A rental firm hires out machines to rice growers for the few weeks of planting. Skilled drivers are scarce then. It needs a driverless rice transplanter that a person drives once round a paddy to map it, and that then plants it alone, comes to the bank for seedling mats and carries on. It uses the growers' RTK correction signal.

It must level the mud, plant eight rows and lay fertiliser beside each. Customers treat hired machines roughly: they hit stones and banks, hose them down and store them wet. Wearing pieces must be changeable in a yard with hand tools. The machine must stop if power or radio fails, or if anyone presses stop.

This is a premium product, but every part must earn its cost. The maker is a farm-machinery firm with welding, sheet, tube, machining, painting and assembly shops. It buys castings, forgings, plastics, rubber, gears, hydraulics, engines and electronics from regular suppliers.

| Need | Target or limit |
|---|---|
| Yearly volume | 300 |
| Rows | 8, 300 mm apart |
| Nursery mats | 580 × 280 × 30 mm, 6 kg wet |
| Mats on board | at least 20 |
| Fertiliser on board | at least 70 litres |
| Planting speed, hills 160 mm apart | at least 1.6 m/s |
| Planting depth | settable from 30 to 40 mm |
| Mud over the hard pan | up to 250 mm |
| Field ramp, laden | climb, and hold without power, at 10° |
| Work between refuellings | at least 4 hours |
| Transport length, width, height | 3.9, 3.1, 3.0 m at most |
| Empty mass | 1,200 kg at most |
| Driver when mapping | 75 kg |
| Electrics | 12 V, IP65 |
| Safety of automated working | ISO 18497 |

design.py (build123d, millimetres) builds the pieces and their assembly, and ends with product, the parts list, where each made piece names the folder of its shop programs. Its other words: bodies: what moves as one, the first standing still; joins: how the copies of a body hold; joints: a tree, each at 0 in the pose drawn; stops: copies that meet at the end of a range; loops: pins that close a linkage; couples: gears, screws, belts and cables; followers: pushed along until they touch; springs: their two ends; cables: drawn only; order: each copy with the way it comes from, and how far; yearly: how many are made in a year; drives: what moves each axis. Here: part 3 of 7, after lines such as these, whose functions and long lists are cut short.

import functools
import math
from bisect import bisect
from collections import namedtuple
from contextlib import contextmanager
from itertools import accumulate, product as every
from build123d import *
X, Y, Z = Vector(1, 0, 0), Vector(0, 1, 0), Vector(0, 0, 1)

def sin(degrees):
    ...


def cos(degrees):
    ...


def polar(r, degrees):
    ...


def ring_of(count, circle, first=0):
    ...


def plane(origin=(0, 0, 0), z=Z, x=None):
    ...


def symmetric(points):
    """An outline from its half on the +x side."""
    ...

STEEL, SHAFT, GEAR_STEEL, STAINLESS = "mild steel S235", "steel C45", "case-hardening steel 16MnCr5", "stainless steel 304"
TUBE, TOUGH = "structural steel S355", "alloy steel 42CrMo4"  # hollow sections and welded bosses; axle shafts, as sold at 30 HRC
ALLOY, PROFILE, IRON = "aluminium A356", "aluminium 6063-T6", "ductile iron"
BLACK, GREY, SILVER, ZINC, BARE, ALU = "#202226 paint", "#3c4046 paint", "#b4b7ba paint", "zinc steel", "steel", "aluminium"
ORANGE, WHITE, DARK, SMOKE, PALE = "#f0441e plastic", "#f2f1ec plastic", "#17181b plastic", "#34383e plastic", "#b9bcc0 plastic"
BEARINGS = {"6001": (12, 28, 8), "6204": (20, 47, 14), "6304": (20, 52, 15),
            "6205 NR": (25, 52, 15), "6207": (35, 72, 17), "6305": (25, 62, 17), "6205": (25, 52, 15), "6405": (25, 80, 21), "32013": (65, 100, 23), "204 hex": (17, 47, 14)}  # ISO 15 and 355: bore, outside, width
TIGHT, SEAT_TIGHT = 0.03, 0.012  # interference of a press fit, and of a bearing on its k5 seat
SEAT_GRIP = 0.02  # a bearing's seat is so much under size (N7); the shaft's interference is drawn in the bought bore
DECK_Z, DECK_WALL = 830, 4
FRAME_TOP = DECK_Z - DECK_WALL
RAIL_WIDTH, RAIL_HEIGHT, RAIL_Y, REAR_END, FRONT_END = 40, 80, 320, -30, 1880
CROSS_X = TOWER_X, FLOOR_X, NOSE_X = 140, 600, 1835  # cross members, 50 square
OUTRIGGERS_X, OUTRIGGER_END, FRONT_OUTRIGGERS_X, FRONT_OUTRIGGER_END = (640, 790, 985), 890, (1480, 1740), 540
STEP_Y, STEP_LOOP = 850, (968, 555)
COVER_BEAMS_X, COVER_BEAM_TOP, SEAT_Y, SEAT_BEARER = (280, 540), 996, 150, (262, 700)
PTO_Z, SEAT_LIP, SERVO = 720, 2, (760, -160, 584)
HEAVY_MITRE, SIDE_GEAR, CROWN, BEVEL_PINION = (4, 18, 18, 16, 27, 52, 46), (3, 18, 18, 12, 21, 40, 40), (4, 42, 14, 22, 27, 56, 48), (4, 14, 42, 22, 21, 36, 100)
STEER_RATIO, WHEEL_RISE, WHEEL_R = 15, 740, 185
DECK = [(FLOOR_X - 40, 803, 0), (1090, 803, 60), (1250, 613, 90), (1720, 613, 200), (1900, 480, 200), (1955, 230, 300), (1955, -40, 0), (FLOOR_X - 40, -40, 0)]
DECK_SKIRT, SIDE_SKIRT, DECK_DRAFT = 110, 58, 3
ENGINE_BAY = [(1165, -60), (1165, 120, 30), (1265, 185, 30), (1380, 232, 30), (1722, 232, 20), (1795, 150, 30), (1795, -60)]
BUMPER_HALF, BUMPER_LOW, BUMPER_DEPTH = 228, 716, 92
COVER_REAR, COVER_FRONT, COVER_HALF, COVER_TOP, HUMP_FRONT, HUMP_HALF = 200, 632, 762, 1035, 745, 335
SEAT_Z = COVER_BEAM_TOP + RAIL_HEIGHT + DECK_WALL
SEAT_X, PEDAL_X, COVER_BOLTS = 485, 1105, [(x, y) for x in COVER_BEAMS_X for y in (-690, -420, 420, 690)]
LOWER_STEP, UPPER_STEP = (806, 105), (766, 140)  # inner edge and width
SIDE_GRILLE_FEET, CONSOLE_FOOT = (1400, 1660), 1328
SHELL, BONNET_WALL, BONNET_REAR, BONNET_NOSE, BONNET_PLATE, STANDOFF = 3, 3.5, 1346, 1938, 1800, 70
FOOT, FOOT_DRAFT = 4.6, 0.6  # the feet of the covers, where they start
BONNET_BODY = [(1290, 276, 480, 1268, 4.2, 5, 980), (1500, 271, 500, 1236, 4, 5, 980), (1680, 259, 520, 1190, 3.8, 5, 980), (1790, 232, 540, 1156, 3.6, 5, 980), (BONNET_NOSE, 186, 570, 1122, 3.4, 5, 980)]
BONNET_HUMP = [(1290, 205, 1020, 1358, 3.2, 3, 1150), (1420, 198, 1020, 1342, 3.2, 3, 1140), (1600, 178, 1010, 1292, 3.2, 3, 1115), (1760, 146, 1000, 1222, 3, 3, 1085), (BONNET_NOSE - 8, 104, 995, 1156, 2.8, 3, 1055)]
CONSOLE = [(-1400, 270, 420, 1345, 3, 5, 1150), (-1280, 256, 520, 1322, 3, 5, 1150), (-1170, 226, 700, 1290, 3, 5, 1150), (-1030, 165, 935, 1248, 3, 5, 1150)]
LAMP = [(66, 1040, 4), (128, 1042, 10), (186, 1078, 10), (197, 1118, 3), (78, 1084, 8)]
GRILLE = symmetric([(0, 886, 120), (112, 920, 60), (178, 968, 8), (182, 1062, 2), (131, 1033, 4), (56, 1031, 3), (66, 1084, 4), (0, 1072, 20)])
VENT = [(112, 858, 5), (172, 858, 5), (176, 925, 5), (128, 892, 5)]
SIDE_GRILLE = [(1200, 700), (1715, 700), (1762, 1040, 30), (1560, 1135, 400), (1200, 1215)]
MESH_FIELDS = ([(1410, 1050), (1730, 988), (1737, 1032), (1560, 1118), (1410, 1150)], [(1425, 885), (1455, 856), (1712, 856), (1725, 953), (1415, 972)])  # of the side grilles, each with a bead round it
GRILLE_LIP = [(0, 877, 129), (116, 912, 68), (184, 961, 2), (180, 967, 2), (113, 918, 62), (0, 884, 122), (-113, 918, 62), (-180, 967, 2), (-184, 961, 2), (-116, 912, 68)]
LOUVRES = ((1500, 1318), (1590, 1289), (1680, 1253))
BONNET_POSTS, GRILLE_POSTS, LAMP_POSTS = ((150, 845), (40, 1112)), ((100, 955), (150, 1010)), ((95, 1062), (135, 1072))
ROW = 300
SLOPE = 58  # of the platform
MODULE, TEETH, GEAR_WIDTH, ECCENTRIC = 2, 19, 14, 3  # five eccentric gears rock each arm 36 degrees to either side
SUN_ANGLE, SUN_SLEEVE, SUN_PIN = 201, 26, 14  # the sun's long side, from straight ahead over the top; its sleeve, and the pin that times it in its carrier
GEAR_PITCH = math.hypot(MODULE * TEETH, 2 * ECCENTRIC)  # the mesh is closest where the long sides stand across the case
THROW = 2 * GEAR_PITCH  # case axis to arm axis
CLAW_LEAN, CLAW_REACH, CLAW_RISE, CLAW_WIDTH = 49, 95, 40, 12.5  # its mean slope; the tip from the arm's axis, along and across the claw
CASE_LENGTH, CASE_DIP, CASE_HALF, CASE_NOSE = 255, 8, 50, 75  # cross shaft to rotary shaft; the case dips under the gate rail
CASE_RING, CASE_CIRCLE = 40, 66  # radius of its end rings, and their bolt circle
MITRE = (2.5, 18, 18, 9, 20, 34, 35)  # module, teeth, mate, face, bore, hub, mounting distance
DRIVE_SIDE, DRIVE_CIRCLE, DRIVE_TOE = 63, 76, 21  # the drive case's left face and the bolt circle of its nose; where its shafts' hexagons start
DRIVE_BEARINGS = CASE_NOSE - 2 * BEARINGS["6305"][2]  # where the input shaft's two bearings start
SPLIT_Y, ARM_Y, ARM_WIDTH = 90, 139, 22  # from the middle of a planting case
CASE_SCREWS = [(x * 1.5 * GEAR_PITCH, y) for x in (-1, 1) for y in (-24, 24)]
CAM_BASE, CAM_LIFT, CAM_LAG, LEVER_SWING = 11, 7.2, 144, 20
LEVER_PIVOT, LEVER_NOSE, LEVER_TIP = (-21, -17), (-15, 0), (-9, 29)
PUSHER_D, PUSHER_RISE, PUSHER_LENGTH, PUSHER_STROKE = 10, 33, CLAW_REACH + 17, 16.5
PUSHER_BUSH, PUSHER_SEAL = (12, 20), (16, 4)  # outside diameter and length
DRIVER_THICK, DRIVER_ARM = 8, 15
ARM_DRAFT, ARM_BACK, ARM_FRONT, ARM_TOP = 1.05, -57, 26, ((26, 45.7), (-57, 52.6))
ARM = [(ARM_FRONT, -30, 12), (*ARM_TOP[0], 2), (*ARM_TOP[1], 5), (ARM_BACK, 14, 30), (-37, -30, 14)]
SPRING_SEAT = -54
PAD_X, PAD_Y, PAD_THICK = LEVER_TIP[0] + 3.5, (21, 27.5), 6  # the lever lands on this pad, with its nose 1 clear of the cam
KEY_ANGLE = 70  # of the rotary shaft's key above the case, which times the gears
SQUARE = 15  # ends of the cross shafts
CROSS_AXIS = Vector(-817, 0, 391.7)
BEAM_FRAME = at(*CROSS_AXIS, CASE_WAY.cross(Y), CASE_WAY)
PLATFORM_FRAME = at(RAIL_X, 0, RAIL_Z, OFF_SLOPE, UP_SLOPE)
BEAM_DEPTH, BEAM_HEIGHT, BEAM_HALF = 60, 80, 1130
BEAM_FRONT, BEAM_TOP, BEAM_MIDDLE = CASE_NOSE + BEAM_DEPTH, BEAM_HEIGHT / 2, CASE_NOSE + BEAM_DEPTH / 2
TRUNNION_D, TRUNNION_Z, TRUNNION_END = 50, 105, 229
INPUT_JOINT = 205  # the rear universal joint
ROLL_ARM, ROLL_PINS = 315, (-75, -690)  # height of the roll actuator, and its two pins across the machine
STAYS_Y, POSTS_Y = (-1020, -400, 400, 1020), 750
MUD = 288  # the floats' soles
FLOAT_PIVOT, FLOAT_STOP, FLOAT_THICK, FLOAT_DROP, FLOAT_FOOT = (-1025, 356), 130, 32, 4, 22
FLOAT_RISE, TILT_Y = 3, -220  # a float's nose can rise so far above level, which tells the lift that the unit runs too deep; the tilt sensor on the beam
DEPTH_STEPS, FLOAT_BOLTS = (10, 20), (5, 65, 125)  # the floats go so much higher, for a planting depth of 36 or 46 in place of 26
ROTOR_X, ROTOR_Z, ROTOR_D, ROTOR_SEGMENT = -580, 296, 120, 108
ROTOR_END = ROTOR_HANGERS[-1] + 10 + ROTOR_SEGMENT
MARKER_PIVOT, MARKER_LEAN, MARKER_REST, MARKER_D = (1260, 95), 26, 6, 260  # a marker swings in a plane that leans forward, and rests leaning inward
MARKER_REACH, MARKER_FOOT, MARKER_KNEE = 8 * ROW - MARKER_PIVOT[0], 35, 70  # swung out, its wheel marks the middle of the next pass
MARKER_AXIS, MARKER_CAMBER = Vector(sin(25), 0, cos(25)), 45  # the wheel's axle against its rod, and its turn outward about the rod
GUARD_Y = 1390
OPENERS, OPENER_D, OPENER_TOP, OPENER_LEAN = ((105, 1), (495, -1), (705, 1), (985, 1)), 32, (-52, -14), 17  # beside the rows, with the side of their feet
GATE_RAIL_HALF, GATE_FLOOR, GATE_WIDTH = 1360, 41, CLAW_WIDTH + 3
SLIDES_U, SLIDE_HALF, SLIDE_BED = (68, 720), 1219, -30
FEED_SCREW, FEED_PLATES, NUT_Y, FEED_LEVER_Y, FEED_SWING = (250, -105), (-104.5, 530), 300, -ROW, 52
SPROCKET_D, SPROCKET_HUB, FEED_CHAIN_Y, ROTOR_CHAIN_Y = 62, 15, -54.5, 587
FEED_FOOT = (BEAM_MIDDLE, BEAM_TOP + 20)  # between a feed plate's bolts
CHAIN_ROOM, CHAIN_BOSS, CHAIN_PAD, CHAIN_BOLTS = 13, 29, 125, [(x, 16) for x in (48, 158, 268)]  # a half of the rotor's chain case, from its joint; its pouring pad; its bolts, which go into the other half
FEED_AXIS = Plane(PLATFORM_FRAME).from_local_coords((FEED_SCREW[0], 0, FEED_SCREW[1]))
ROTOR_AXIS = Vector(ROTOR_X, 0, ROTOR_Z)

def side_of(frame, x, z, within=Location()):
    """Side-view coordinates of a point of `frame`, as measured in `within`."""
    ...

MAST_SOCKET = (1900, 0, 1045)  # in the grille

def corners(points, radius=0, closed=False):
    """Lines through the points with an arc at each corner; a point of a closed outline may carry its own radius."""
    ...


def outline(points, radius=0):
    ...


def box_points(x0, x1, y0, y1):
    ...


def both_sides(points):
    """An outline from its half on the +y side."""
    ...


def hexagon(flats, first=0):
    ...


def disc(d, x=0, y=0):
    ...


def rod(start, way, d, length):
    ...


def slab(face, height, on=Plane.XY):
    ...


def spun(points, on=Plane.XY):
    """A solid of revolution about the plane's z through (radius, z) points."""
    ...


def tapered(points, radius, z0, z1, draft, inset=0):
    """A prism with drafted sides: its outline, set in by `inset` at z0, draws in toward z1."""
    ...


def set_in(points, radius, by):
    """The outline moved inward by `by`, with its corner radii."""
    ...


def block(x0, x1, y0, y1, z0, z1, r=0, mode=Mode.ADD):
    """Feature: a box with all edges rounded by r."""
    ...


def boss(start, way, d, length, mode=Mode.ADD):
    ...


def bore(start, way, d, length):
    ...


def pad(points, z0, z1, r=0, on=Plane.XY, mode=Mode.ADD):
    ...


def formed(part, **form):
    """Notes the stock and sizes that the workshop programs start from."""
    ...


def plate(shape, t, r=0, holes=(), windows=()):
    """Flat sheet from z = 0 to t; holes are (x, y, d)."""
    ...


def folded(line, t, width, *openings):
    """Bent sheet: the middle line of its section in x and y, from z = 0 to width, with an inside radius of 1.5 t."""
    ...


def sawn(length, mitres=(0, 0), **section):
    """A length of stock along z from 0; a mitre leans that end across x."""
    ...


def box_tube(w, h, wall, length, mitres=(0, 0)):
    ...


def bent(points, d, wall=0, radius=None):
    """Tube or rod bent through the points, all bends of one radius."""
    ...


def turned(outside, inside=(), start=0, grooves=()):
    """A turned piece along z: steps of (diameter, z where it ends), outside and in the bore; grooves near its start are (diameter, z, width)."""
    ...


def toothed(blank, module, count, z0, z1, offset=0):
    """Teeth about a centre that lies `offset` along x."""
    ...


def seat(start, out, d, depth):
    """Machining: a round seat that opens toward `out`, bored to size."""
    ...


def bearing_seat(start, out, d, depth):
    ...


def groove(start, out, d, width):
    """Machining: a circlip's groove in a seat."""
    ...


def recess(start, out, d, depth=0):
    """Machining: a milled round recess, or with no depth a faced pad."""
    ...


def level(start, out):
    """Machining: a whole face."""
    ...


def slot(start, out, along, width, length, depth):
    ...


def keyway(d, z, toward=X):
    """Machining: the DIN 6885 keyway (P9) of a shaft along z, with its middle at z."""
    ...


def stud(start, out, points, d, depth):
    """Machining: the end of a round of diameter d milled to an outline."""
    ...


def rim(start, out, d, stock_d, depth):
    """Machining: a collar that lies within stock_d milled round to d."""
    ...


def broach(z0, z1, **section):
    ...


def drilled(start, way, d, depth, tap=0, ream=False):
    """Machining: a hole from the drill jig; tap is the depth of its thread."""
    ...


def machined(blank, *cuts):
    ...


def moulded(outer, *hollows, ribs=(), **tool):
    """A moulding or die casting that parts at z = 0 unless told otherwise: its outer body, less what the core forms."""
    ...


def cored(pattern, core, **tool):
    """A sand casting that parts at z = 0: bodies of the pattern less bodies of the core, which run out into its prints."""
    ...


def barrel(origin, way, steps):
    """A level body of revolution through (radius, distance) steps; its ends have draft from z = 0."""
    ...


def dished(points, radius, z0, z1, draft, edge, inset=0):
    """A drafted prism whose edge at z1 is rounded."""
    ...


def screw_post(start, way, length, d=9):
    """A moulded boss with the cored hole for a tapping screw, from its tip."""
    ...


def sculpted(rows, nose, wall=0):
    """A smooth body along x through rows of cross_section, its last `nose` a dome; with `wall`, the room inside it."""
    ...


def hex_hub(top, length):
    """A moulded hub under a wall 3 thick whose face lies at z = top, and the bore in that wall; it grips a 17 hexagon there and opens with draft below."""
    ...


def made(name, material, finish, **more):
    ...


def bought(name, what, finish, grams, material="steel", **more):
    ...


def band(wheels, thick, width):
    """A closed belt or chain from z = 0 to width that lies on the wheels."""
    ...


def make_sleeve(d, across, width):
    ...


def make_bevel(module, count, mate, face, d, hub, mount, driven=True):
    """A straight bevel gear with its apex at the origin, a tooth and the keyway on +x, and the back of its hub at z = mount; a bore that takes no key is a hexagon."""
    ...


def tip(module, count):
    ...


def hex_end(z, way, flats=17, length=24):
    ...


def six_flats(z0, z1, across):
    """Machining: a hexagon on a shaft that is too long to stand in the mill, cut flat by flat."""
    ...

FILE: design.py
@bought("Steering wheel", "steering wheel 370, three spokes, hexagon bore 17", DARK, 1500, "polyurethane on steel")
def make_steering_wheel():
    with BuildPart() as wheel:
        add(Solid.make_torus(WHEEL_R - 14, 14, Plane((0, 0, 50))))
        add(spun([(0, 0), (26, 0), (46, 30), (44, 46, 6), (14, 48), (14, 30), (0, 30)]))
        for a in (-15, 90, 195):
            add(Rot(0, 0, a) * Solid.make_loft([Plane.YZ.offset(x) * corners(box_points(-w, w, z - t, z + t), t - 1, True) for x, w, z, t in ((25, 24, 30, 10), (WHEEL_R - 14, 14, 50, 7))], ruled=True))
        pad(hexagon(17.2), 0, 30, mode=Mode.SUBTRACT)
    return wheel.part


# ---------------------------------------------------------------- deck, covers, bonnet and seat
def mirrored(points, hand):
    return [(p[0], hand * p[1], *p[2:]) for p in points]


def cup(x, y, top, floor):
    """A sunk seat for a bolt: what is taken from the outside, and the wall round it."""
    return Solid.make_cone(13, 13 + 0.04 * (top + 2 - floor), top + 2 - floor - DECK_WALL, Plane((x, y, floor + DECK_WALL))), Solid.make_cone(16.5, 17 + 0.04 * (top - floor), top - floor, Plane((x, y, floor)))


def deck(hand):
    """Half of the deck, from the foot of its front skirt."""
    top, under = DECK_SKIRT, DECK_SKIRT - DECK_WALL
    cut = lambda points, z1, r=0: tapered(mirrored(points, hand), r, -1, z1, 1)
    slots = [(x, y, 50) for x in range(1395, 1760, 66) for y in range(375, 540, 32) if min(abs(x - o) for o in FRONT_OUTRIGGERS_X) > 28 or y > 600]
    slots += [(x, y, 90) for x in (715, 890) for y in range(480, 760, 38)] + [(x, y, 60) for x in (1080, 1160, 1240) for y in range(460, 580, 38)]
    ribs = [tapered(mirrored(box_points(x0, x1, y - 1.4, y + 1.4), hand), 0, top - 1, top - 24, 0.7) for x0, x1, y in ((1010, 1455, 440), (1505, 1715, 356), (815, 960, 420))]
    skirt = slab(outline([(500, -1), (1640, -1), (1520, top - SIDE_SKIRT), (500, top - SIDE_SKIRT + 12)]), 400, Plane.XZ.offset(500 if hand < 0 else -900))
    hollows = [dished(mirrored(DECK, hand), 0, -1, under, DECK_DRAFT, 8, DECK_WALL), skirt, cut(ENGINE_BAY, top + 1), cut(box_points(500, FLOOR_X - 16, -100, 900), top + 1), cut(box_points(500, 2000, -100, 3), top + 1),
               cut(box_points(FLOOR_X - 30, OUTRIGGERS_X[2] + 22, 770, 900), under), cut(box_points(1900, 2000, -50, BUMPER_HALF + 4), under - 0.5),
               *(tapered(mirrored(box_points(x - n / 2, x + n / 2, y - 7, y + 7), hand), 6, under - 1, top + 1, 2) for x, y, n in slots)]
    seams = [tapered(mirrored(box_points(x - 1.5, x + 1.5, 200, 900), hand), 0, top - 1.2, top + 1, -10) for x in (1020, 1350)]
    return moulded(dished(mirrored(DECK, hand), 0, 0, top, DECK_DRAFT, 12).cut(*seams), *hollows, ribs=ribs)


@made("Left deck", "PP", WHITE)
def make_left_deck():
    return deck(1)


@made("Right deck", "PP", WHITE)
def make_right_deck():
    return deck(-1)


@made("Floor mat", "rubber", "#45474a rubber")
def make_floor_mat():
    shape = both_sides([(HUMP_FRONT + 14, 430), (1230, 430), (1230, 290), (1090, 190)])
    return plate(shape, 4, 25, windows=[outline(box_points(x - 5, x + 5, -150, 150), 4) for x in range(820, 1020, 35)])


def tread(bearers, inner, width):
    """An open grid that is bolted on two bearers; from the middle of its inner edge."""
    span = bearers[-1] - bearers[0]
    shape, count = [(-span / 2 - 34, 0, 12), (span / 2 + 34, 0, 12), (span / 2 + 34, width, 35), (-span / 2 - 34, width, 35)], int((span - 40) / 30)
    cups = [cup(s * span / 2, STEP_Y - inner, 24, 0) for s in (1, -1)]
    cells = [tapered(box_points(x - 11, x + 11, y, y + width / 2 - 19), 3, 19, 26, 3) for x in (30 * (k - count / 2 + 0.5) for k in range(count)) for y in (14, width / 2 + 5)]
    return moulded(dished(shape, 0, 0, 24, 3, 6).cut(*(c[0] for c in cups)), dished(shape, 0, -1, 20.5, 3, 3, 3.5), *cells, ribs=[c[1] for c in cups])


@made("Lower step", "PP", ORANGE)
def make_lower_step():
    return tread(OUTRIGGERS_X, *LOWER_STEP)


@made("Upper step", "PP", ORANGE)
def make_upper_step():
    return tread(COVER_BEAMS_X, *UPPER_STEP)

@made("Rear cover", "PP", WHITE)
def make_rear_cover():
    """From the deck: the wings over the wheels and the seat's base."""
    top, beam = COVER_TOP - DECK_Z, COVER_BEAM_TOP - DECK_Z
    wings, hump = both_sides([(COVER_REAR - 100, COVER_HALF, 70), (COVER_FRONT, COVER_HALF, 70)]), both_sides([(215, HUMP_HALF, 70), (HUMP_FRONT, HUMP_HALF, 80)])
    body = lambda wall, low: dished(wings, 0, low, top - wall, 6, 26 - wall, wall).fuse(dished(hump, 0, low, SEAT_Z - DECK_Z - wall, 5, 26 - wall, 0.8 * wall))
    niche = lambda shape, floor, draft: (tapered(shape, 18, floor, 300, -draft), tapered(shape, 18, floor - SHELL, 300, -draft, -SHELL))
    cups = [*(cup(x, y, top, beam) for x, y in COVER_BOLTS), niche(box_points(680, 800, -105, 105), 185, 3),  # the hand's room under the seat, and the sunk panels of the wings
            *(niche(box_points(COVER_FRONT - 14, 700, s * 560 - 120, s * 560 + 120), 28, 1) for s in (1, -1))]
    hollows = [body(DECK_WALL, -0.1), tapered(box_points(0, COVER_REAR, -900, 900), 0, -1, top + 1, 1), *(tapered(box_points(x - 21, x + 21, -900, 900), 0, -1, beam + 1, 1) for x in COVER_BEAMS_X),
               *(tapered(box_points(x - 6, x + 6, s * 555 - 90, s * 555 + 90), 5, top - 5, top + 1, 2) for x in range(330, 500, 28) for s in (1, -1))]
    return moulded(body(0, 0).cut(*(c[0] for c in cups)), *hollows, ribs=[c[1] for c in cups])


@made("Bumper", "PP", DARK)
def make_bumper():
    """x across, y up, z forward from the front plate."""
    high = FRAME_TOP - 4 - BUMPER_LOW
    shape = symmetric([(92, 42, 10), (122, 0, 10), (BUMPER_HALF, 0, 16), (BUMPER_HALF, high - 36, 20), (BUMPER_HALF - 42, high, 20), (66, high, 14), (42, high - 16, 14)])
    cups = [cup(s * 75, 72, BUMPER_DEPTH, 0) for s in (1, -1)]
    horns = [(Solid.make_cone(17, 33, 19, Plane((s * 168, 48, BUMPER_DEPTH - 18))), Solid.make_cone(19, 37, 21, Plane((s * 168, 48, BUMPER_DEPTH - 22)))) for s in (1, -1)]
    outer = dished(shape, 0, 0, BUMPER_DEPTH, 2, 6).cut(*(c[0] for c in cups + horns))
    blank = moulded(outer, dished(shape, 0, -1, BUMPER_DEPTH - 3.5, 2, 2.5, 3.5), ribs=[c[1] for c in cups + horns])
    return machined(blank, *(drilled((s * 168, 48, BUMPER_DEPTH - 18), -Z, 22, 6, ream=True) for s in (1, -1)))


@bought("Bumper sonar", "ultrasonic obstacle sensor 12 V, 40 kHz, flush, IP67", SMOKE, 25, "PBT")
def make_bumper_sonar():
    return turned([(22 + TIGHT, 0), (30, 4)], start=-28)


@functools.cache
def bonnet_skin(wall):
    return sculpted(BONNET_BODY, 88, wall).fuse(sculpted(BONNET_HUMP, 75, wall))


def forward(points, start, end=BONNET_NOSE + 30, radius=0, inset=0):
    """A prism along x through an outline in y and z; it narrows toward the front."""
    return Plane.YZ * tapered(points, radius, start, end, 0.6, inset)


def pair_of(points):
    return [[(s * p[0], *p[1:]) for p in points] for s in (1, -1)]


def posts_to_plate(spots):
    return [screw_post((BONNET_PLATE + 3 + STANDOFF, s * y, z), X, BONNET_NOSE - BONNET_PLATE - STANDOFF) for y, z in spots for s in (1, -1)]


@bought("Standoff", f"hexagon standoff 10 x {STANDOFF}, thread-forming stud 4.8, M5 inside", ZINC, 42, threads=[{"male": True, "d": 4.8, "pitch": -1.6, "from": [0, 0, STANDOFF], "to": [0, 0, STANDOFF + 12]}])
def make_standoff():
    with BuildPart() as standoff:
        pad(hexagon(10), 0, STANDOFF)
        boss((0, 0, STANDOFF), Z, 4.8, 12)
    return standoff.part


@made("Bonnet", "PP", ORANGE)
def make_bonnet():
    """Open behind, below and at both sides; it leaves its core forward."""
    flanks = [slab(outline(SIDE_GRILLE), 150, Plane.XZ.offset(y)) for y in (150, -300)]
    ends = slab(outline([(1200, 300), (2000, 300), (2000, DECK_Z - 1), (BONNET_REAR, DECK_Z + 8), (BONNET_REAR, 1400), (1200, 1400)]), 700, Plane.XZ.offset(-350))
    windows = [forward(shape, 1700 if shape[0][1] > 1000 else 1760) for shape in (GRILLE, *pair_of(LAMP), *pair_of(VENT))]
    vents = [forward(box_points(s * 12, s * (92 - 8 * k), z - 11, z + 1), x - 70, x + 80, 4) for k, (x, z) in enumerate(LOUVRES) for s in (1, -1)]
    brows = [forward(box_points(s * 7, s * (98 - 8 * k), z - 15, z + 6), x - 75, x + 6, 7) for k, (x, z) in enumerate(LOUVRES) for s in (1, -1)]
    return moulded(bonnet_skin(0).fuse(*brows, sculpted(BONNET_BODY, 88, -6) & forward(GRILLE_LIP, 1760, inset=-1)), bonnet_skin(BONNET_WALL), *flanks, ends, *windows, *vents, ribs=posts_to_plate(BONNET_POSTS), pull=X, sunk=True)


def around(shape):
    """All that lies outside a prism."""
    return Solid.make_box(900, 800, 1200, Plane((1150, -400, 300))).cut(shape)


@made("Front grille", "ASA", DARK)
def make_front_grille():
    mesh = [forward(box_points(s * y, s * (y + 26), z, z + 8), 1800, radius=3) for z in range(918, 1025, 15) for y in range(22, 150, 33) for s in (1, -1)
            if z > 904 + 0.42 * (y + 26) and all(math.hypot(y + 13 - a, z + 4 - b) > 22 for a, b in GRILLE_POSTS)]
    socket = spun([(4.3, 0), (7, 0), (7.5, 50), (4.2, 50)], plane(MAST_SOCKET, X))
    spines = [sculpted(BONNET_BODY, 88, -4) & forward(shape, 1900, radius=1.2) for shape in pair_of([(8, 905), (11.4, 905), (15.4, 1062), (12, 1062)])]
    return moulded(sculpted(BONNET_BODY, 88).fuse(*spines), sculpted(BONNET_BODY, 88, SHELL), around(forward(GRILLE, 1760, inset=3)), *mesh, rod(MAST_SOCKET, X, 8.3, 60), ribs=[*posts_to_plate(GRILLE_POSTS), socket], pull=X, sunk=True)


def lamp(hand):
    lens = bonnet_skin(0) & forward(pair_of(LAMP)[hand < 0], 1700, inset=1.2)
    return lens.cut(Solid.make_box(200, 600, 300, Plane((BONNET_PLATE - 197, -300, 950))) & bonnet_skin(SHELL))


@bought("Left headlamp", "LED headlamp 12 V 18 W, left", "#e4e8ec plastic", 260, "PC")
def make_left_headlamp():
    return lamp(1)


@bought("Right headlamp", "LED headlamp 12 V 18 W, right", "#e4e8ec plastic", 260, "PC")
def make_right_headlamp():
    return lamp(-1)


@made("Bonnet plate", STEEL, BLACK)
def make_bonnet_plate():
    """It carries bonnet, grille and lamps; z across."""
    half = 185
    section = lambda points: slab(outline(points, 0), 20, Plane.YZ.offset(BONNET_PLATE - 10))
    window = slab(outline(box_points(900, 1030, half - 75, half + 75), 15), 20, Plane.YZ.offset(BONNET_PLATE - 10))
    shoulders = [section([(1020, half + s * 186), (1125, half + s * 186), (1125, half + s * 95), (1085, half + s * 150)]) for s in (1, -1)]
    return folded([(BONNET_PLATE + 1.5, 1124), (BONNET_PLATE + 1.5, DECK_Z + 1.5), (NOSE_X + 8, DECK_Z + 1.5)], 3, 2 * half, window, *shoulders)


def side_grille(hand):
    """It leaves its core sideways."""
    prism = lambda points, r=0: slab(outline(points, r), 220, Plane.XZ.offset(-370 if hand > 0 else 150))
    fields = [outline(set_in(field, 0, 3.2)) for field in MESH_FIELDS]
    cells = [box_points(x, x + 26, z, z + 10) for k, z in enumerate(range(861, 1140, 16)) for x in range(1416 + 16 * (k % 2), 1720, 32)]
    mesh = [prism(cell, 4) for cell in cells if any(all(field.is_inside(corner) for corner in cell) for field in fields)]
    rim_of = lambda field, way: plane((0, 0, 0), Y * hand) * tapered(mirrored(field, -hand), 10, 225, 285, way, 1 - 2 * way)
    beads = [sculpted(BONNET_BODY, 88, -3) & (rim_of(field, 1) - rim_of(field, -1)) for field in MESH_FIELDS]
    panel = prism([(BONNET_REAR + 1, DECK_Z), (1730.5, DECK_Z), (1759.5, 1039, 28), (1559, 1133, 400), (BONNET_REAR + 1, 1180)])
    feet = [plane((x, hand * 250, DECK_Z + FOOT / 2), Y * hand) * tapered(box_points(-18, 18, -FOOT / 2, FOOT / 2), 0, 0, RAIL_Y + 12 - 250, FOOT_DRAFT) for x in SIDE_GRILLE_FEET]
    return moulded(sculpted(BONNET_BODY, 88).fuse(*beads, *feet), sculpted(BONNET_BODY, 88, SHELL), around(panel), *mesh, pull=Y * hand, sunk=True)


@made("Left side grille", "ASA", "#232529 plastic")
def make_left_side_grille():
    return side_grille(1)


@made("Right side grille", "ASA", "#232529 plastic")
def make_right_side_grille():
    return side_grille(-1)


@made("Console", "PP", SMOKE)
def make_console():
    """Drawn turned about, with x toward the seat."""
    front = -BONNET_REAR + 1
    ends = slab(outline([(-1500, 300), (-900, 300), (-900, DECK_Z), (front, DECK_Z), (front, 1400), (-1500, 1400)]), 700, Plane.XZ.offset(-350))
    bay = slab(outline(both_sides([(-1400, 79), (-1150, 76, 10), (-1090, 36, 20)])), 190, Plane.XY.offset(1215))
    louvres = [forward(box_points(s * 12, s * 112, z, z + 11), -1220, -1000, 5) for z in range(900, 1090, 24) for s in (1, -1)]
    feet = Plane.YZ * tapered(box_points(-RAIL_Y - 12, RAIL_Y + 12, DECK_Z, DECK_Z + FOOT), 0, front - 2, 14 - CONSOLE_FOOT, FOOT_DRAFT)
    return moulded(sculpted(CONSOLE, 55).fuse(feet), sculpted(CONSOLE, 55, SHELL), ends, bay, *louvres, pull=X, sunk=True)


@bought("Instrument panel", "instrument panel with key switch, 12 V, CAN", DARK, 700, "ABS")
def make_instrument_panel():
    with BuildPart() as panel:
        block(42, 186, -70, 70, 0, 34, 8)
        block(105, 170, -52, 52, 32, 36, mode=Mode.SUBTRACT)
        for y in (-42, 42):
            boss((70, y, 30), Z, 24, 14)
    return panel.part


@bought("Stop button", "emergency stop button 40 mm, two NC contacts, IP67", "#d01818 plastic", 60, "PA6")
def make_stop_button():
    with BuildPart() as button:
        add(spun([(0, -40), (11 + TIGHT / 2, -40), (11 + TIGHT / 2, 0), (15, 0), (15, 8), (8, 8), (8, 16), (20, 16), (19, 28, 6), (0, 31)]))
    return button.part


@bought("Seat", "operator's bucket seat, vinyl on foam, with foot rails", "#1b1c20 plastic", 9500, "vinyl, foam and steel")
def make_seat():
    """From the middle of its rails; x forward."""
    spine = ((385, 70, 86, 185, 22, 4), (370, 62, 88, 215, 58, 14), (300, 50, 90, 235, 70, 34), (150, 36, 92, 240, 64, 55), (50, 38, 75, 240, 58, 72), (-20, 95, 32, 238, 58, 72),
             (-48, 190, 12, 234, 60, 62), (-72, 320, 10, 222, 58, 44), (-88, 420, 9, 195, 52, 14), (-92, 455, 9, 160, 42, 3), (-88, 470, 9, 115, 22, 0))  # x, z, lean of the face, half width, thickness, bolster
    sections = []
    for x, z, lean, half, thick, bolster in spine:
        on = plane((x, 0, z), (sin(lean), 0, -cos(lean)), Y)
        side = [(0.55 * half, thick), (0.8 * half, thick + 0.75 * bolster), (0.95 * half, thick + 0.8 * bolster), (half, 0.5 * (thick + bolster)), (0.86 * half, 0.12 * bolster + 2), (0.5 * half, 0)]
        sections.append(on * Wire(Edge.make_spline([Vector(p) for p in ((0, thick), *side, (0, 0), *((-u, v) for u, v in side[::-1]))], periodic=True, parameters=list(range(15)))))
    with BuildPart() as seat:
        add(Solid.make_loft(sections).moved(Pos(0, 0, 12)))
        back, cushion = plane((-15, 0, 342), (cos(12), 0, sin(12)), Y), plane((225, 0, 121), (-sin(7), 0, cos(7)), Y)
        for on, half in ((back, [(88, -25), (122, 85)]), (back, [(78, -165), (98, -40)]), (cushion, [(115, -105), (95, 95)])):  # the quilted pads
            add(on * dished(symmetric(half), 32, -14, 14, 12, 11))
        for s in (1, -1):
            block(-170, 190, s * SEAT_Y - 18, s * SEAT_Y + 18, 0, 6)
            block(40, 150, s * SEAT_Y - 70 * (s > 0), s * SEAT_Y + 70 * (s < 0), 3, 62)
    return seat.part


@made("Left handrail", TUBE, BLACK)
def make_left_handrail():
    return handrail(1)


@made("Right handrail", TUBE, BLACK)
def make_right_handrail():
    return handrail(-1)


def handrail(hand):
    """From the end of an outrigger, past the upper step, to the end of the rear cover beam."""
    end, x = OUTRIGGER_END, COVER_BEAMS_X[0]
    line = [(OUTRIGGERS_X[0], end, FRAME_TOP - 21), (OUTRIGGERS_X[0], 960, FRAME_TOP - 21), (575, 950, 900), (560, 945, 1130), (x - 20, 945, 1150), (x, 960, COVER_BEAM_TOP - 21), (x, end, COVER_BEAM_TOP - 21)]
    return bent([(a, hand * b, c) for a, b, c in line], 19, 2, 38)


# ---------------------------------------------------------------- planting gear
def cross_barrel(x):
    """Pattern and core of a barrel along y for a shaft with one mitre gear."""
    half = [(33, 28), (CASE_RING, 35), (CASE_RING, CASE_HALF + 2)]
    room = [(27.5, 24), (22.5, 30), (22.5, CASE_HALF + 25)]
    return [barrel((x, 0, 0), Y, [(r, -t) for r, t in steps[::-1]] + steps) for steps in (half, room)]


def cross_seats(x):
    _, across, width = BEARINGS["6304"]
    return [cut for s in (1, -1) for cut in (recess((x, s * CASE_HALF, 0), Y * s, 2 * CASE_RING + 4), bearing_seat((x, s * CASE_HALF, 0), Y * s, across, width), recess((x, s * (CASE_HALF - width), 0), Y * s, 50, 12))]


@made("Planting case", ALLOY, ALU)
def make_planting_case():
    tail, nose = -CASE_LENGTH - CASE_HALF, CASE_NOSE
    (front, front_room), (rear, rear_room) = cross_barrel(0), cross_barrel(-CASE_LENGTH)
    trunk = barrel((0, 0, 0), X, [(CASE_RING - 1, tail - 2), (CASE_RING - 1, tail + 14), (32, tail + 22), (32, 54 - CASE_LENGTH), (19, 72 - CASE_LENGTH), (19, -72), (32, -54), (32, nose - 24), (CASE_RING + 1, nose - 15), (CASE_RING + 1, nose + 2)])
    way = barrel((0, 0, 0), X, [(26, tail - 25), (26, 26 - CASE_LENGTH), (20.5, 33 - CASE_LENGTH), (20.5, 52 - CASE_LENGTH), (14, 68 - CASE_LENGTH), (14, -68), (20.5, -52), (20.5, -33), (26, -26), (26, nose + 25)])
    blank = cored([trunk, front, rear], [way, front_room, rear_room])
    return machined(blank, *cross_seats(0), *cross_seats(-CASE_LENGTH), recess((nose, 0, 0), X, 2 * CASE_RING + 6), bearing_seat((-26, 0, 0), X, 47, 23),
                    recess((tail, 0, 0), -X, 2 * CASE_RING + 4), bearing_seat((26 - CASE_LENGTH, 0, 0), -X, 47, 23))


@made("Drive case", ALLOY, ALU)
def make_drive_case():
    """Its gears drive the whole unit, and are those of the differential."""
    (_, across, width), back, nose = BEARINGS["6305"], SIDE_GEAR[6], DRIVE_CIRCLE / 2 + 8
    body = barrel((0, 0, 0), Y, [(34, -CASE_HALF - 2), (34, -42), (38, -34), (38, 36), (39, 42), (39, DRIVE_SIDE + 2)])
    room = barrel((0, 0, 0), Y, [(22.5, -CASE_HALF - 25), (22.5, -32), (31, -22), (31, 32), (27.5, 36), (27.5, DRIVE_SIDE + 25)])
    trunk = barrel((0, 0, 0), X, [(37, 0), (37, CASE_NOSE - 24), (nose, CASE_NOSE - 15), (nose, CASE_NOSE + 2)])
    blank = cored([trunk, body], [barrel((0, 0, 0), X, [(27, 0), (27, CASE_NOSE + 25)]), room])
    left = (0, DRIVE_SIDE, 0)
    return machined(blank, *cross_seats(0)[3:5], recess(left, Y, 2 * CASE_RING + 4), bearing_seat(left, Y, across, DRIVE_SIDE - back), groove((0, back + width + 2.15, 0), Y, 65, 2.15), recess((0, back, 0), Y, across - 3, 8),
                    recess((CASE_NOSE, 0, 0), X, 2 * nose + 4), bearing_seat((CASE_NOSE, 0, 0), X, across, CASE_NOSE - DRIVE_BEARINGS), recess((DRIVE_BEARINGS, 0, 0), X, across - 2, 21))


@made("Case cap", STEEL, ZINC)
def make_case_cap():
    return plate([(y, z) for y, z in ring_of(8, 86, 22.5)], 4, 8)


@made("Bearing plate", STEEL, ZINC)
def make_bearing_plate():
    """It takes the thrust of the mitre gear on a cross shaft."""
    return plate(disc(2 * CASE_RING), 4, holes=[(0, 0, 42)])


@bought("V-ring", "V-ring seal V-38A, nbr", "black rubber", 5, "rubber NBR")
def make_v_ring():
    """Drawn free: it is stretched over its cam, and its lip bends on the arm's floor."""
    r = CAM_BASE + CAM_LIFT + 0.5
    return Part([spun([(r - 0.6, 0), (r + 5, 0), (r + 5, 4.5), (r + 1.8, 4.5), (r + 5, 8.2), (r + 5, 9), (r + 3.6, 9), (r - 0.6, 5.2)])])


@bought("Mitre gear", "mitre gear module 2.5, 18 teeth, hardened, bore 20 with keyway", BARE, 95)
def make_mitre_gear():
    return make_bevel(*MITRE)


MITRE_KEY = MITRE[6] - 9  # middle of a mitre gear's key, from the apex


@made("Long shaft", SHAFT, BARE)
def make_long_shaft():
    return machined(turned([(20, CASE_LENGTH - 17)], start=17), keyway(20, MITRE_KEY), keyway(20, CASE_LENGTH - MITRE_KEY))


def cross_ends():
    square = box_points(-SQUARE / 2, SQUARE / 2, -SQUARE / 2, SQUARE / 2)
    return [stud((0, 0, s * 100), Z * s, square, 20, 30) for s in (1, -1)]


@made("Cross shaft", SHAFT, BARE)
def make_cross_shaft():
    return machined(turned([(20, 100)], start=-100), keyway(20, MITRE_KEY), *cross_ends())


@made("Middle cross shaft", SHAFT, BARE)
def make_middle_cross_shaft():
    blank = turned([(20, DRIVE_TOE), (25, SIDE_GEAR[6] + BEARINGS["6305"][2] + 1), (20, 100)], start=-100)
    return machined(blank, *six_flats(DRIVE_TOE - 1, SIDE_GEAR[6] + 1, 21), *cross_ends())


def cross_tube(gap):
    return sawn(gap - 141, type="box", w=SQUARE + 5, h=SQUARE + 5, wall=2.4, r=3)


@made("Inner cross tube", TUBE, ZINC)
def make_inner_cross_tube():
    return cross_tube(ROW)


@made("Outer cross tube", TUBE, ZINC)
def make_outer_cross_tube():
    return cross_tube(2 * ROW)


@made("Rotary shaft", SHAFT, BARE)
def make_rotary_shaft():
    end = SPLIT_Y + 29
    return machined(turned([(20, end)], start=-end), keyway(20, MITRE_KEY), *(stud((0, 0, s * end), Z * s, hexagon(17, s * (KEY_ANGLE - SLOPE - CASE_DIP)), 20, 21) for s in (1, -1)))


@made("Sun carrier", SHAFT, ZINC)
def make_sun_carrier():
    """Its flange bears on the outer ring of the bearing only."""
    end = SPLIT_Y - GEAR_WIDTH / 2 - 0.5 - CASE_HALF
    return turned([(2 * CASE_RING, 8), (32, end)], [(42, 1.5), (SUN_SLEEVE - TIGHT, end)])


ROTARY_BLANK = MODULE * (TEETH + 2) + 2 * ECCENTRIC + 1


def rotary_gear(blank, half=GEAR_WIDTH / 2, side=1):
    """An eccentric gear with its long side on +x; z from the split of the rotary case."""
    return machined(toothed(blank, MODULE, TEETH, -half, half, ECCENTRIC), rim((ECCENTRIC, 0, side * half), Z * side, tip(MODULE, TEETH) + 0.02, ROTARY_BLANK + 2 * ECCENTRIC, 2 * half + 0.3))


@made("Sun gear", GEAR_STEEL, BARE)
def make_sun_gear():
    """The rotary shaft passes through its sleeve."""
    half, end = GEAR_WIDTH / 2 + 0.5, SPLIT_Y - CASE_HALF - 8
    return rotary_gear(turned([(SUN_SLEEVE, -half), (ROTARY_BLANK, half)], [(21, half)], -end), half)


@made("Idler gear", GEAR_STEEL, BARE)
def make_idler_gear():
    """Drawn round its teeth, with the bore off centre."""
    blank = toothed(turned([(tip(MODULE, TEETH), GEAR_WIDTH)]), MODULE, TEETH, 0, GEAR_WIDTH)
    return machined(blank, drilled((-ECCENTRIC, 0, GEAR_WIDTH), -Z, 10.05, GEAR_WIDTH + 1))


@made("Planet gear", GEAR_STEEL, BARE)
def make_planet_gear():
    """With the arm's shaft."""
    half, end = GEAR_WIDTH / 2, ARM_Y + ARM_WIDTH + 5 + DRIVER_THICK - SPLIT_Y
    return rotary_gear(turned([(12, -half - 1), (16, -half), (ROTARY_BLANK, half), (16, half + 1), (12, end + 3)], start=-half - 9), side=-1)


def rotary_half(bosses):
    """A half of the rotary case, open toward -z, with 1.5 of stock on its rim; bosses are (x, radius, height, radius and depth of the cored hole)."""
    with BuildPart() as outer:
        add(tapered(box_points(-THROW - 30, THROW + 30, -30.5, 30.5), 28, -1.5, 12, 2))
        for x, r, height, *_ in bosses:
            add(spun([(0, 10), (r + 0.03 * height, 10), (r, height), (0, height)], Plane((x, 0, 0))))
    room = tapered(box_points(-THROW - 26.3, THROW + 26.3, -26.3, 26.3), 26.2, -2, 8, 2)
    lugs = [Solid.make_cone(4.8, 5.2, 11, Plane((x, y, -2.5))) for x, y in CASE_SCREWS]
    cores = [Solid.make_cone(r + 0.4, r - 0.4, min(depth, height + 1) - 7, Plane((x, 0, 7))) for x, _, height, r, depth in bosses if r]
    pilots = [Solid.make_cone(1.55, 1.3, 16, Plane((x, y, -3))) for x, y in CASE_SCREWS]
    return moulded(outer.part, room, *cores, *pilots, ribs=[lug - pilot for lug, pilot in zip(lugs, pilots)], parting=-1.5)


@made("Inner rotary half", "aluminium A380", ALU)
def make_inner_rotary_half():
    blank = rotary_half([(0, 25, 21, 17.5, 22), *((s * GEAR_PITCH, 9, 19, 3.8, 20) for s in (1, -1)), *((s * THROW, 18, 21, 12.5, 15) for s in (1, -1))])
    return machined(blank, level((0, 0, 20), Z), level((0, 0, 0), -Z), seat((0, 0, 8), -Z, 42, 7), *(bearing_seat((s * THROW, 0, 8), -Z, 28, 8) for s in (1, -1)),
                    *(recess((s * THROW, 0, 16), -Z, 20, 1) for s in (1, -1)), *(drilled((s * GEAR_PITCH, 0, 8), Z, 10, 12, ream=True) for s in (1, -1)))


@made("Outer rotary half", "aluminium A380", ALU)
def make_outer_rotary_half():
    blank = rotary_half([(0, 14, 31, 7.5, 32), *((s * GEAR_PITCH, 9, 19, 3.8, 20) for s in (1, -1)), *((s * THROW, 17, 31, 10.8, 32) for s in (1, -1))])
    return machined(blank, level((0, 0, 30), Z), level((0, 0, 0), -Z), *(bearing_seat((s * THROW, 0, 8), -Z, 28, 8) for s in (1, -1)), *(seat((s * THROW, 0, 16), -Z, 24, 15) for s in (1, -1)),
                    *(drilled((s * GEAR_PITCH, 0, 8), Z, 10, 12, ream=True) for s in (1, -1)), drilled((0, 0, 8), Z, 17, 24), broach(8, 30, type="hex", af=17.06))


def cam(hand):
    """The fixed cam of an arm: it cocks the pusher over 140 degrees, holds it past the gate and lets it go in the mud. Its drag keeps the gears on one flank."""
    top, z = CAM_BASE + CAM_LIFT, ARM_Y - SPLIT_Y
    rise = [polar(CAM_BASE + CAM_LIFT * min(max(a - 40, 0) / 140, 1), a - CAM_LAG) for a in range(-30, 311, 10)]
    blank = turned([(24 + TIGHT, 30), (2 * top + 1, z + 17)], [(12.2, z + 17)], start=18)
    return machined(blank, stud((0, 0, z + 17), Z, [(x, hand * y) for x, y in rise], 2 * top + 1, 12))


@made("Right cam", GEAR_STEEL, BARE)
def make_right_cam():
    return cam(1)


@made("Left cam", GEAR_STEEL, BARE)
def make_left_cam():
    return cam(-1)


def arm_housing(hand):
    """x along the claw, z from its floor outward; it parts at its open side."""
    flip = lambda points: [(p[0], hand * p[1], *p[2:]) for p in points]
    wall = PAD_X + PAD_THICK + 0.5
    room = flip([(20, 22, 3), (wall, PAD_Y[0], 1), (wall, 39.5, 2), (-49, 39.5, 3), (-53, 15, 20), (-34, -26, 10), (10, -26, 3), (12, -17, 4), (20, -13, 3)])
    pivot, middle = flip([LEVER_PIVOT])[0], ROW / 2 - ARM_Y
    blank = moulded(tapered(flip(ARM), 0, ARM_WIDTH, 0, ARM_DRAFT), tapered(room, 0, ARM_WIDTH + 1, 4, 1.5), Solid.make_cone(19.1, 19.3, 6, Plane((0, 0, -1))),
                    ribs=[Solid.make_cone(6.3, 6, 3, Plane((*pivot, 2.8)))], parting=ARM_WIDTH, pull=-Z)
    mouth = (ARM_FRONT, hand * PUSHER_RISE, middle)
    return machined(blank, recess(mouth, X, 9.6, ARM_FRONT - SPRING_SEAT), seat(mouth, X, PUSHER_BUSH[0], ARM_FRONT + 2), seat(mouth, X, *PUSHER_SEAL),
                    drilled((*pivot, 5.8), -Z, 5, 10, tap=8))


@made("Right arm housing", ALLOY, ALU)
def make_right_arm_housing():
    return arm_housing(1)


@made("Left arm housing", ALLOY, ALU)
def make_left_arm_housing():
    return arm_housing(-1)


@made("Arm flange", STEEL, ZINC)
def make_arm_flange():
    """The arm's lid, on liquid gasket; its bore centres the arm on the planet's shaft."""
    return machined(plate(ARM, 5), drilled((0, 0, 5), -Z, 12.02, 7, ream=True))


@made("Arm driver", SHAFT, ZINC)
def make_arm_driver():
    """Pinned to the planet's shaft. Its slots set the claw's tip 7 each way, for a bite of 8 to 19; on a stone the bolts slip, at about 40 N m."""
    slots = [outline(box_points(x - 3.3, x + 3.3, -4.1, 4.1), 3.2) for x in (-DRIVER_ARM, DRIVER_ARM)]
    return machined(plate(box_points(-DRIVER_ARM - 9, DRIVER_ARM + 9, -12, 12), DRIVER_THICK, 10, windows=slots), drilled((0, 0, DRIVER_THICK), -Z, 12 - SEAT_GRIP, DRIVER_THICK + 2, ream=True))


@bought("Pusher bush", "wrapped plain bush 10 x 12 x 20, bronze with PTFE, ISO 3547", "bronze", 5, "bronze")
def make_pusher_bush():
    return sawn(PUSHER_BUSH[1], type="tube", d=PUSHER_BUSH[0] + TIGHT, wall=(PUSHER_BUSH[0] + TIGHT - PUSHER_D) / 2)


@bought("Pusher seal", "rod seal with wiper lip 10 x 16 x 4, nbr", "black rubber", 1, "rubber NBR")
def make_pusher_seal():
    return make_sleeve(PUSHER_D - 0.06, *PUSHER_SEAL)


@made("Pusher pad", "rubber NBR", "black rubber")
def make_pusher_pad():
    """90 Shore A; it stands between the arm's floor and its lid, and stops lever and pusher"""
    half = (PAD_Y[1] - PAD_Y[0]) / 2
    return plate(box_points(-half, half, 4, ARM_WIDTH), PAD_THICK)


@made("Claw", "stainless steel 420", BARE)
def make_claw():
    half = CLAW_WIDTH / 2
    return plate(both_sides([(-22, half), (CLAW_REACH - 14, half), (CLAW_REACH, half - 1), (CLAW_REACH, half - 2.5), (CLAW_REACH - 45, half - 3.5, 2)]), 2)


@made("Pusher", "stainless steel 420", BARE)
def make_pusher():
    """z from its rear end; the lever's tip lies in the notch, and the forked end strips the root block off the claw."""
    return machined(turned([(7, 0), (PUSHER_D - 0.06, PUSHER_LENGTH)], start=-4), slot((PUSHER_D / 2, 0, 19), X, Y, 26, 42, 6.2),
                    slot((-PUSHER_D / 2, 0, PUSHER_LENGTH - 4), -X, Z, 5, 20, 6.2))


@made("Pusher lever", SHAFT, BARE)
def make_pusher_lever():
    with BuildSketch() as shape:
        for a, b, width in ((LEVER_PIVOT, (-26, 8), 8), ((-26, 8), (-9, 22.5), 7), ((-9, 22.5), LEVER_TIP, 7), ((-24, 1), LEVER_NOSE, 6)):
            SlotCenterPoint((Vector(a) + Vector(b)) / 2, b, width)
        add(disc(12, *LEVER_PIVOT))
    return machined(plate(shape.sketch, 10), drilled((*LEVER_PIVOT, 10), -Z, 6, 12, ream=True))


@bought("Lever screw", "shoulder screw 6 x 10.6, M5, 12.9", "blackened steel", 5, threads=[{"male": True, "d": 5, "pitch": 0.8, "from": [0, 0, 0], "to": [0, 0, -5]}])
def make_lever_screw():
    with BuildPart() as screw:
        add(turned([(5, 0), (5.97, 10.6), (10, 15)], start=-5))
        pad(hexagon(3), 12, 15, mode=Mode.SUBTRACT)
    return screw.part


SPRING_D, SPRING_WIRE, SPRING_FREE, SPRING_COILS = 9.4, 1, 44, 14
PUSHER_HOME = LEVER_TIP[0] - 3.5 - 6  # its rear end when let go


@made("Pusher spring", "spring steel", BARE)
def make_pusher_spring():
    return coil(SPRING_D, SPRING_WIRE, PUSHER_HOME - SPRING_SEAT, SPRING_FREE, SPRING_COILS)


@made("Cocked pusher spring", "spring steel", BARE)
def make_cocked_pusher_spring():
    return coil(SPRING_D, SPRING_WIRE, PUSHER_HOME - PUSHER_STROKE - SPRING_SEAT, SPRING_FREE, SPRING_COILS)


def coil(outer, wire, fitted, free, turns, ends="closed"):
    return formed(sawn(fitted, type="tube", d=outer, wall=wire), kind="spring", spring={"wire": wire, "outer": outer, "active_coils": turns, "free_length": free, "fitted_length": fitted, "ends": ends})


@made("Input shaft", SHAFT, BARE)
def make_input_shaft():
    end = INPUT_JOINT - 32
    blank = turned([(24.5, SIDE_GEAR[6]), (30, DRIVE_BEARINGS), (25, CASE_NOSE), (20, end)], start=DRIVE_TOE)
    return machined(blank, hex_end(DRIVE_TOE, -1, 21, SIDE_GEAR[6] - DRIVE_TOE), stud((0, 0, end), Z, hexagon(17), 20, 30))


# ---------------------------------------------------------------- frame of the planting unit
@made("Cross beam", TUBE, BLACK)
def make_cross_beam():
    """Its rear wall takes the input shaft's thrust from the bearing's outer ring, clear of the inner one."""
    holes = drilled((BEAM_DEPTH / 2, 0, BEAM_HALF), -X, 24, BEAM_DEPTH + 2), drilled((-BEAM_DEPTH / 2, 0, BEAM_HALF), X, 40, 6)
    return machined(box_tube(BEAM_DEPTH, BEAM_HEIGHT, 4, 2 * BEAM_HALF), *holes)


@made("Beam sleeve", STEEL, BLACK)
def make_beam_sleeve():
    return sawn(BEAM_DEPTH, type="tube", d=13, wall=2)


@made("Beam cap", STEEL, BLACK)
def make_beam_cap():
    """Its ear carries the marker's bracket."""
    ear = [side_of(marker_frame(1), x, z, Pos(BEAM_MIDDLE, 0, 0)) for x, z in ((26, 45), (0, 45), (0, (BEAM_TOP - MARKER_PIVOT[1]) / cos(MARKER_LEAN)))]
    return plate([(-BEAM_DEPTH / 2, BEAM_TOP), (-BEAM_DEPTH / 2, -BEAM_TOP), (BEAM_DEPTH / 2, -BEAM_TOP), (BEAM_DEPTH / 2, 0), *ear], 6, 5, holes=[(0, -25, 8)])


@made("Side guard", TUBE, "#c9c6bb paint")
def make_side_guard():
    reach = GUARD_Y - BEAM_HALF - 6
    return bent([(0, 0, 0), (0, 0, reach), (-330, 0, reach)], 22, 2)


@made("Trunnion plate", STEEL, BLACK)
def make_trunnion_plate():
    return plate([(-49, 0), (49, 0), (40, TRUNNION_Z, 30), (-40, TRUNNION_Z, 30)], 10, holes=[(0, TRUNNION_Z - BEAM_TOP, TRUNNION_D + 0.1)])


@made("Trunnion", TUBE, BLACK)
def make_trunnion():
    return turned([(TRUNNION_D - 0.06, TRUNNION_END - CASE_NOSE)])


def marker_frame(s):
    """Measured on the beam: x along the marker's pivot, z up the plane in which it swings."""
    return Pos(BEAM_FRONT, s * MARKER_PIVOT[0], MARKER_PIVOT[1]) * Rot(0, MARKER_LEAN, 0)

def stay_length():
    foot, head = (side_of(BEAM_FRAME, CASE_NOSE, z, PLATFORM_FRAME) for z in (0, BEAM_TOP))
    return SLIDE_BED - foot[1] - (GATE_FLOOR + 19 - foot[0]) * (head[1] - foot[1]) / (head[0] - foot[0])


@made("Rail stay", STEEL, BLACK)
def make_rail_stay():
    """z from its top down to the beam."""
    return sawn(stay_length(), (0, SLOPE + CASE_DIP - 90), type="rect", w=38, h=20)


@made("Platform post", TUBE, BLACK)
def make_platform_post():
    foot, lean, n = side_of(BEAM_FRAME, BEAM_MIDDLE, BEAM_TOP, PLATFORM_FRAME), 90 - SLOPE - CASE_DIP, SLIDE_BED - 24
    rise = (n - foot[1]) / sin(lean)
    run = SLIDES_U[1] + 40 - foot[0] - rise * cos(lean)
    return bent([(0, 0, 0), (0, 0, rise), (run * sin(lean), 0, rise + run * cos(lean))], 32, 2.5)


@made("Post pad", STEEL, BLACK)
def make_post_pad():
    return plate(box_points(-30, 30, -28, 58), 8, 5)


@made("Roll lug", STEEL, BLACK)
def make_roll_lug():
    return plate(box_points(-20, POSTS_Y + ROLL_PINS[1] + 20, -25, 25), 10, 8)


def feed_arm():
    return Vector(side_of(PLATFORM_FRAME, *FEED_SCREW, BEAM_FRAME)) - Vector(FEED_FOOT)


@made("Feed plate", STEEL, BLACK)
def make_feed_plate():
    """Two stand face to face; the lips behind their bearings take the screw's thrust, one each way"""
    rise = feed_arm().length
    blank = plate([(-28, -16), (28, -16), (31, rise + 31, 28), (-31, rise + 31, 28)], 12, holes=[(0, rise, 41)])
    return machined(blank, bearing_seat((0, rise, 12), Z, 47, 12 - SEAT_LIP))


@made("Feed lug", STEEL, BLACK)
def make_feed_lug():
    return plate([(-26, 0), (26, 0), (26, 34, 6), (-26, 34, 6)], 10)


@made("Rotor hanger", STEEL, BLACK)
def make_rotor_hanger():
    x, z = side_of(Location(), ROTOR_X, ROTOR_Z, BEAM_FRAME)
    x -= BEAM_FRONT
    return machined(plate([(0, -32), (x - 40, z - 34, 20), (x + 34, z - 34, 30), (x + 34, z + 34, 30), (25, 10, 20), (0, 10)], 12), bearing_seat((x, z, 12), Z, 47, 13))


@made("Float arm", STEEL, BLACK)
def make_float_arm():
    root = [Vector(side_of(BEAM_FRAME, CASE_NOSE, z)) - Vector(FLOAT_PIVOT) for z in (-34, 10)]
    blank = plate([(root[0].X, root[0].Y), (root[1].X, root[1].Y), (root[1].X - 45, 14, 20), (185, 14, 20), (FLOAT_STOP + 16, 30, 10), (-16, 30, 8), (-16, -14, 8)], 8)
    return machined(blank, *(drilled((x, z, 8), -Z, 6, 12, tap=10) for x in (0, FLOAT_STOP) for z in DEPTH_STEPS))


@made("Opener arm", STEEL, ZINC)
def make_opener_arm():
    """Seen from above, with x from the cross shaft and y from the middle of its opener."""
    side = OPENER_D / 2 + 2
    return folded([(OPENER_TOP[0] - 16, side), (CASE_NOSE - 2, side), (CASE_NOSE - 2, side + 52)], 4, 22)


@made("Furrow opener", STEEL, ZINC)
def make_furrow_opener():
    """Its slanted mouth lays the granules in the mud."""
    return sawn(120, (0, 45), type="tube", d=OPENER_D, wall=2)


@made("Platform tie", TUBE, BLACK)
def make_platform_tie():
    return box_tube(30, 30, 3, 2 * POSTS_Y + 40)


@made("Marker bracket", STEEL, BLACK)
def make_marker_bracket():
    return plate(box_points(BEAM_HALF + 6 - MARKER_PIVOT[0], 45, -45, 45), 6, 5, holes=[(0, 0, 48)])


# ---------------------------------------------------------------- floats, rotor, markers, rear sonars
def float_body(plan):
    """A hollow float whose sole rises at the nose; the origin lies in its sole under the pivot."""
    def hull(wall):
        sole = tapered(plan, 0, seam, wall, 12, wall).split(plane((230 - wall / sin(13), 0, 0), (-sin(13), 0, cos(13))))
        return sole.fuse(dished(plan, 0, seam, FLOAT_THICK - wall, 3, 9 - wall, wall))
    seam = FLOAT_THICK - 11
    return formed(hull(0) - hull(4), kind="roto", outer=hull(0), parting=seam)


@made("Float", "HDPE", "#c9a66b plastic")
def make_float():
    return float_body(both_sides([(300, 205, 45), (195, 205, 25), (150, 78, 30), (-130, 78, 30)]))


@made("Outer float", "HDPE", "#c9a66b plastic")
def make_outer_float():
    return float_body(both_sides([(300, 68, 45), (-130, 68, 30)]))


def float_bracket(hand):
    """z runs forward; the slot limits the float's swing."""
    rise, drop = FLOAT_PIVOT[1] - MUD - FLOAT_THICK, FLOAT_STOP * sin(FLOAT_DROP)
    way = slab(outline(box_points(-6, 6, -4 - FLOAT_STOP * sin(FLOAT_RISE), drop + 4), 3.9), 10, Plane((-6, rise, 20 + FLOAT_STOP), Z * -1, X))
    return folded([(-1.5 * hand, rise + drop + 14), (-1.5 * hand, 1.5), (-45 * hand, 1.5)], 3, FLOAT_STOP + 40, way)


@made("Float bracket", STEEL, ZINC)
def make_float_bracket():
    return float_bracket(1)


@made("Left float bracket", STEEL, ZINC)
def make_left_float_bracket():
    return float_bracket(-1)


@bought("Float sensor", "inclination sensor 12 V, two axes, CAN, IP69K", DARK, 110, "PBT")
def make_float_sensor():
    """One lies on the middle float, one on the beam. The lift follows their difference, which keeps the planting depth, and the roll actuator follows the beam's."""
    half = (FLOAT_BOLTS[1] - FLOAT_BOLTS[0]) / 2
    with BuildPart() as sensor:
        pad(box_points(-half - 8, half + 8, -13, 13), 0, 6, 6)
        block(-21, 21, -13, 13, 2, 22, 3)
    return sensor.part


@made("Rotor segment", "PP", ORANGE)
def make_rotor_segment():
    """A ribbed drum; its closed end has the hexagon for the shaft. Its ribs have no teeth, so that it leaves the mould lengthwise"""
    r = ROTOR_D / 2
    with BuildPart() as outer:
        add(Solid.make_cone(r - 10, r - 12, ROTOR_SEGMENT))
        for k in range(10):
            add(Rot(0, 0, 36 * k) * tapered(box_points(r - 16, r, -2.2, 2.2), 0, 0, ROTOR_SEGMENT - 2, 0.6))
    windows = [rod((x, y, 0), Z, 15, ROTOR_SEGMENT + 1) for x, y in ring_of(6, 62)]
    hub, way = hex_hub(ROTOR_SEGMENT, 45)
    return moulded(outer.part, Solid.make_cone(r - 13, r - 15, ROTOR_SEGMENT - 2, Plane((0, 0, -1))), *windows, way, ribs=[hub])


@made("Rotor shaft", SHAFT, BLACK)
def make_rotor_shaft():
    return sawn(2 * ROTOR_END - 2, type="hex", af=17)


def sprocket(bore_shape):
    with BuildPart() as wheel:
        pad([polar(SPROCKET_D / 2 - drop, 24 * k + turn) for k in range(15) for turn, drop in ((-8, 5), (-3, 0), (3, 0), (8, 5))], 0, 7)
        boss((0, 0, 0), Z, 38, SPROCKET_HUB)
        add(slab(bore_shape, SPROCKET_HUB), mode=Mode.SUBTRACT)
        add(spun([(0, 0), (2.5, 0), (2.5, 3), (0, 3)], plane((18, 0, 11), X)))
    return wheel.part


@bought("Sprocket", "sprocket 08B, 15 teeth, bore 20, with set screw", BARE, 170)
def make_sprocket():
    return sprocket(disc(20 - TIGHT))


@bought("Rotor sprocket", "sprocket 08B, 15 teeth, hexagon bore 17", BARE, 178)
def make_rotor_sprocket():
    return sprocket(outline(hexagon(17)))


def chain(a, b):
    return band([(0, 0, SPROCKET_D / 2), ((b - a).length, 0, SPROCKET_D / 2)], 9, 12)


@bought("Feed chain", "roller chain 08B-1, 52 links", "blackened steel", 460)
def make_feed_chain():
    return chain(CROSS_AXIS, FEED_AXIS)


@bought("Rotor chain", "roller chain 08B-1, 65 links, one of them cranked", "blackened steel", 580)
def make_rotor_chain():
    return chain(ROTOR_AXIS, FEED_AXIS)


@made("Chain case half", ALLOY, ALU)
def make_chain_case_half():
    """Open toward -z, with 1.5 of stock on its rim. Two, joined with sealant and packed with grease, ride on both shafts and keep the mud from the rotor's chain"""
    span, r = (FEED_AXIS - ROTOR_AXIS).length, SPROCKET_D / 2 + 12
    shape, (_, across, width) = box_points(-r, span + r, -r, r), BEARINGS["6204"]
    with BuildPart() as outer:
        add(dished(shape, r - 1, -1.5, CHAIN_ROOM + 4, 2, 4, -4.5))
        add([Solid.make_cone(boss, boss - 1, CHAIN_BOSS - CHAIN_ROOM + 1, Plane((x, 0, CHAIN_ROOM))) for x, boss in ((0, 30), (CHAIN_PAD, 14), (span, 30))])
        add([Solid.make_cone(21, 21.8, width + 1, Plane((x, 0, CHAIN_BOSS - width + 1.5))) for x in (0, span)], mode=Mode.SUBTRACT)
    cores = [Solid.make_cone(17, 16, CHAIN_BOSS - CHAIN_ROOM + 3, Plane((x, 0, CHAIN_ROOM - 1))) for x in (0, span)]
    posts = [Solid.make_cone(6, 6.6, CHAIN_ROOM + 3, Plane((x, s * y, -2.5))) for x, y in CHAIN_BOLTS for s in (1, -1)]
    blank = moulded(outer.part, dished(shape, r - 1, -2, CHAIN_ROOM, 2, 2), *cores, ribs=posts, parting=-1.5, pull=Z)
    return machined(blank, level((0, 0, CHAIN_BOSS), Z), level((0, 0, 0), -Z), *(bearing_seat((x, 0, CHAIN_BOSS), Z, across, width) for x in (0, span)),
                    *(recess((x, 0, CHAIN_BOSS - width), Z, across - 6, 1) for x in (0, span)))


@made("Chain guard", STEEL, ZINC)
def make_chain_guard():
    """From under the beam round the feed chain's lower end, which runs 60 above the mud"""
    return folded([(BEAM_FRONT - 6, -BEAM_TOP - 1), (CASE_NOSE - 10, -BEAM_TOP - 1), (-22, -50), (-54, -10), (-4, 108)], 2, 56)


@bought("Gearmotor", "worm gear motor 12 V 60 W, 25 N m, 10 rpm, with potentiometer, IP67", "black paint", 1300)
def make_gearmotor():
    """Its face is z = 0, with the output on +z."""
    with BuildPart() as motor:
        pad(box_points(-42, 42, -42, 42), -42, 0, 16)
        boss((-40, 16, -24), -X, 46, 105)
        boss((-60, 16, -24), Y, 16, 34)
        bore((0, 0, -20), Z, 20.1, 20)
    return motor.part


@bought("Gearmotor output", "worm gear motor 12 V 60 W, 25 N m, 10 rpm, with potentiometer, IP67", BARE, 200)
def make_gearmotor_output():
    return turned([(20, 0.5), (44, 18)], start=-20)


@made("Marker arm", STEEL, ZINC)
def make_marker_arm():
    return plate([(-24, -22), (24, -22), (24, 22), (12, 95), (-12, 95), (-24, 22)], 5, 8)


@made("Marker rod", STEEL, ZINC)
def make_marker_rod():
    knee = Z * (MARKER_REACH - MARKER_KNEE - MARKER_FOOT)
    return bent([(0, 0, 0), tuple(knee), tuple(knee + MARKER_AXIS * (MARKER_KNEE + 20))], 12)
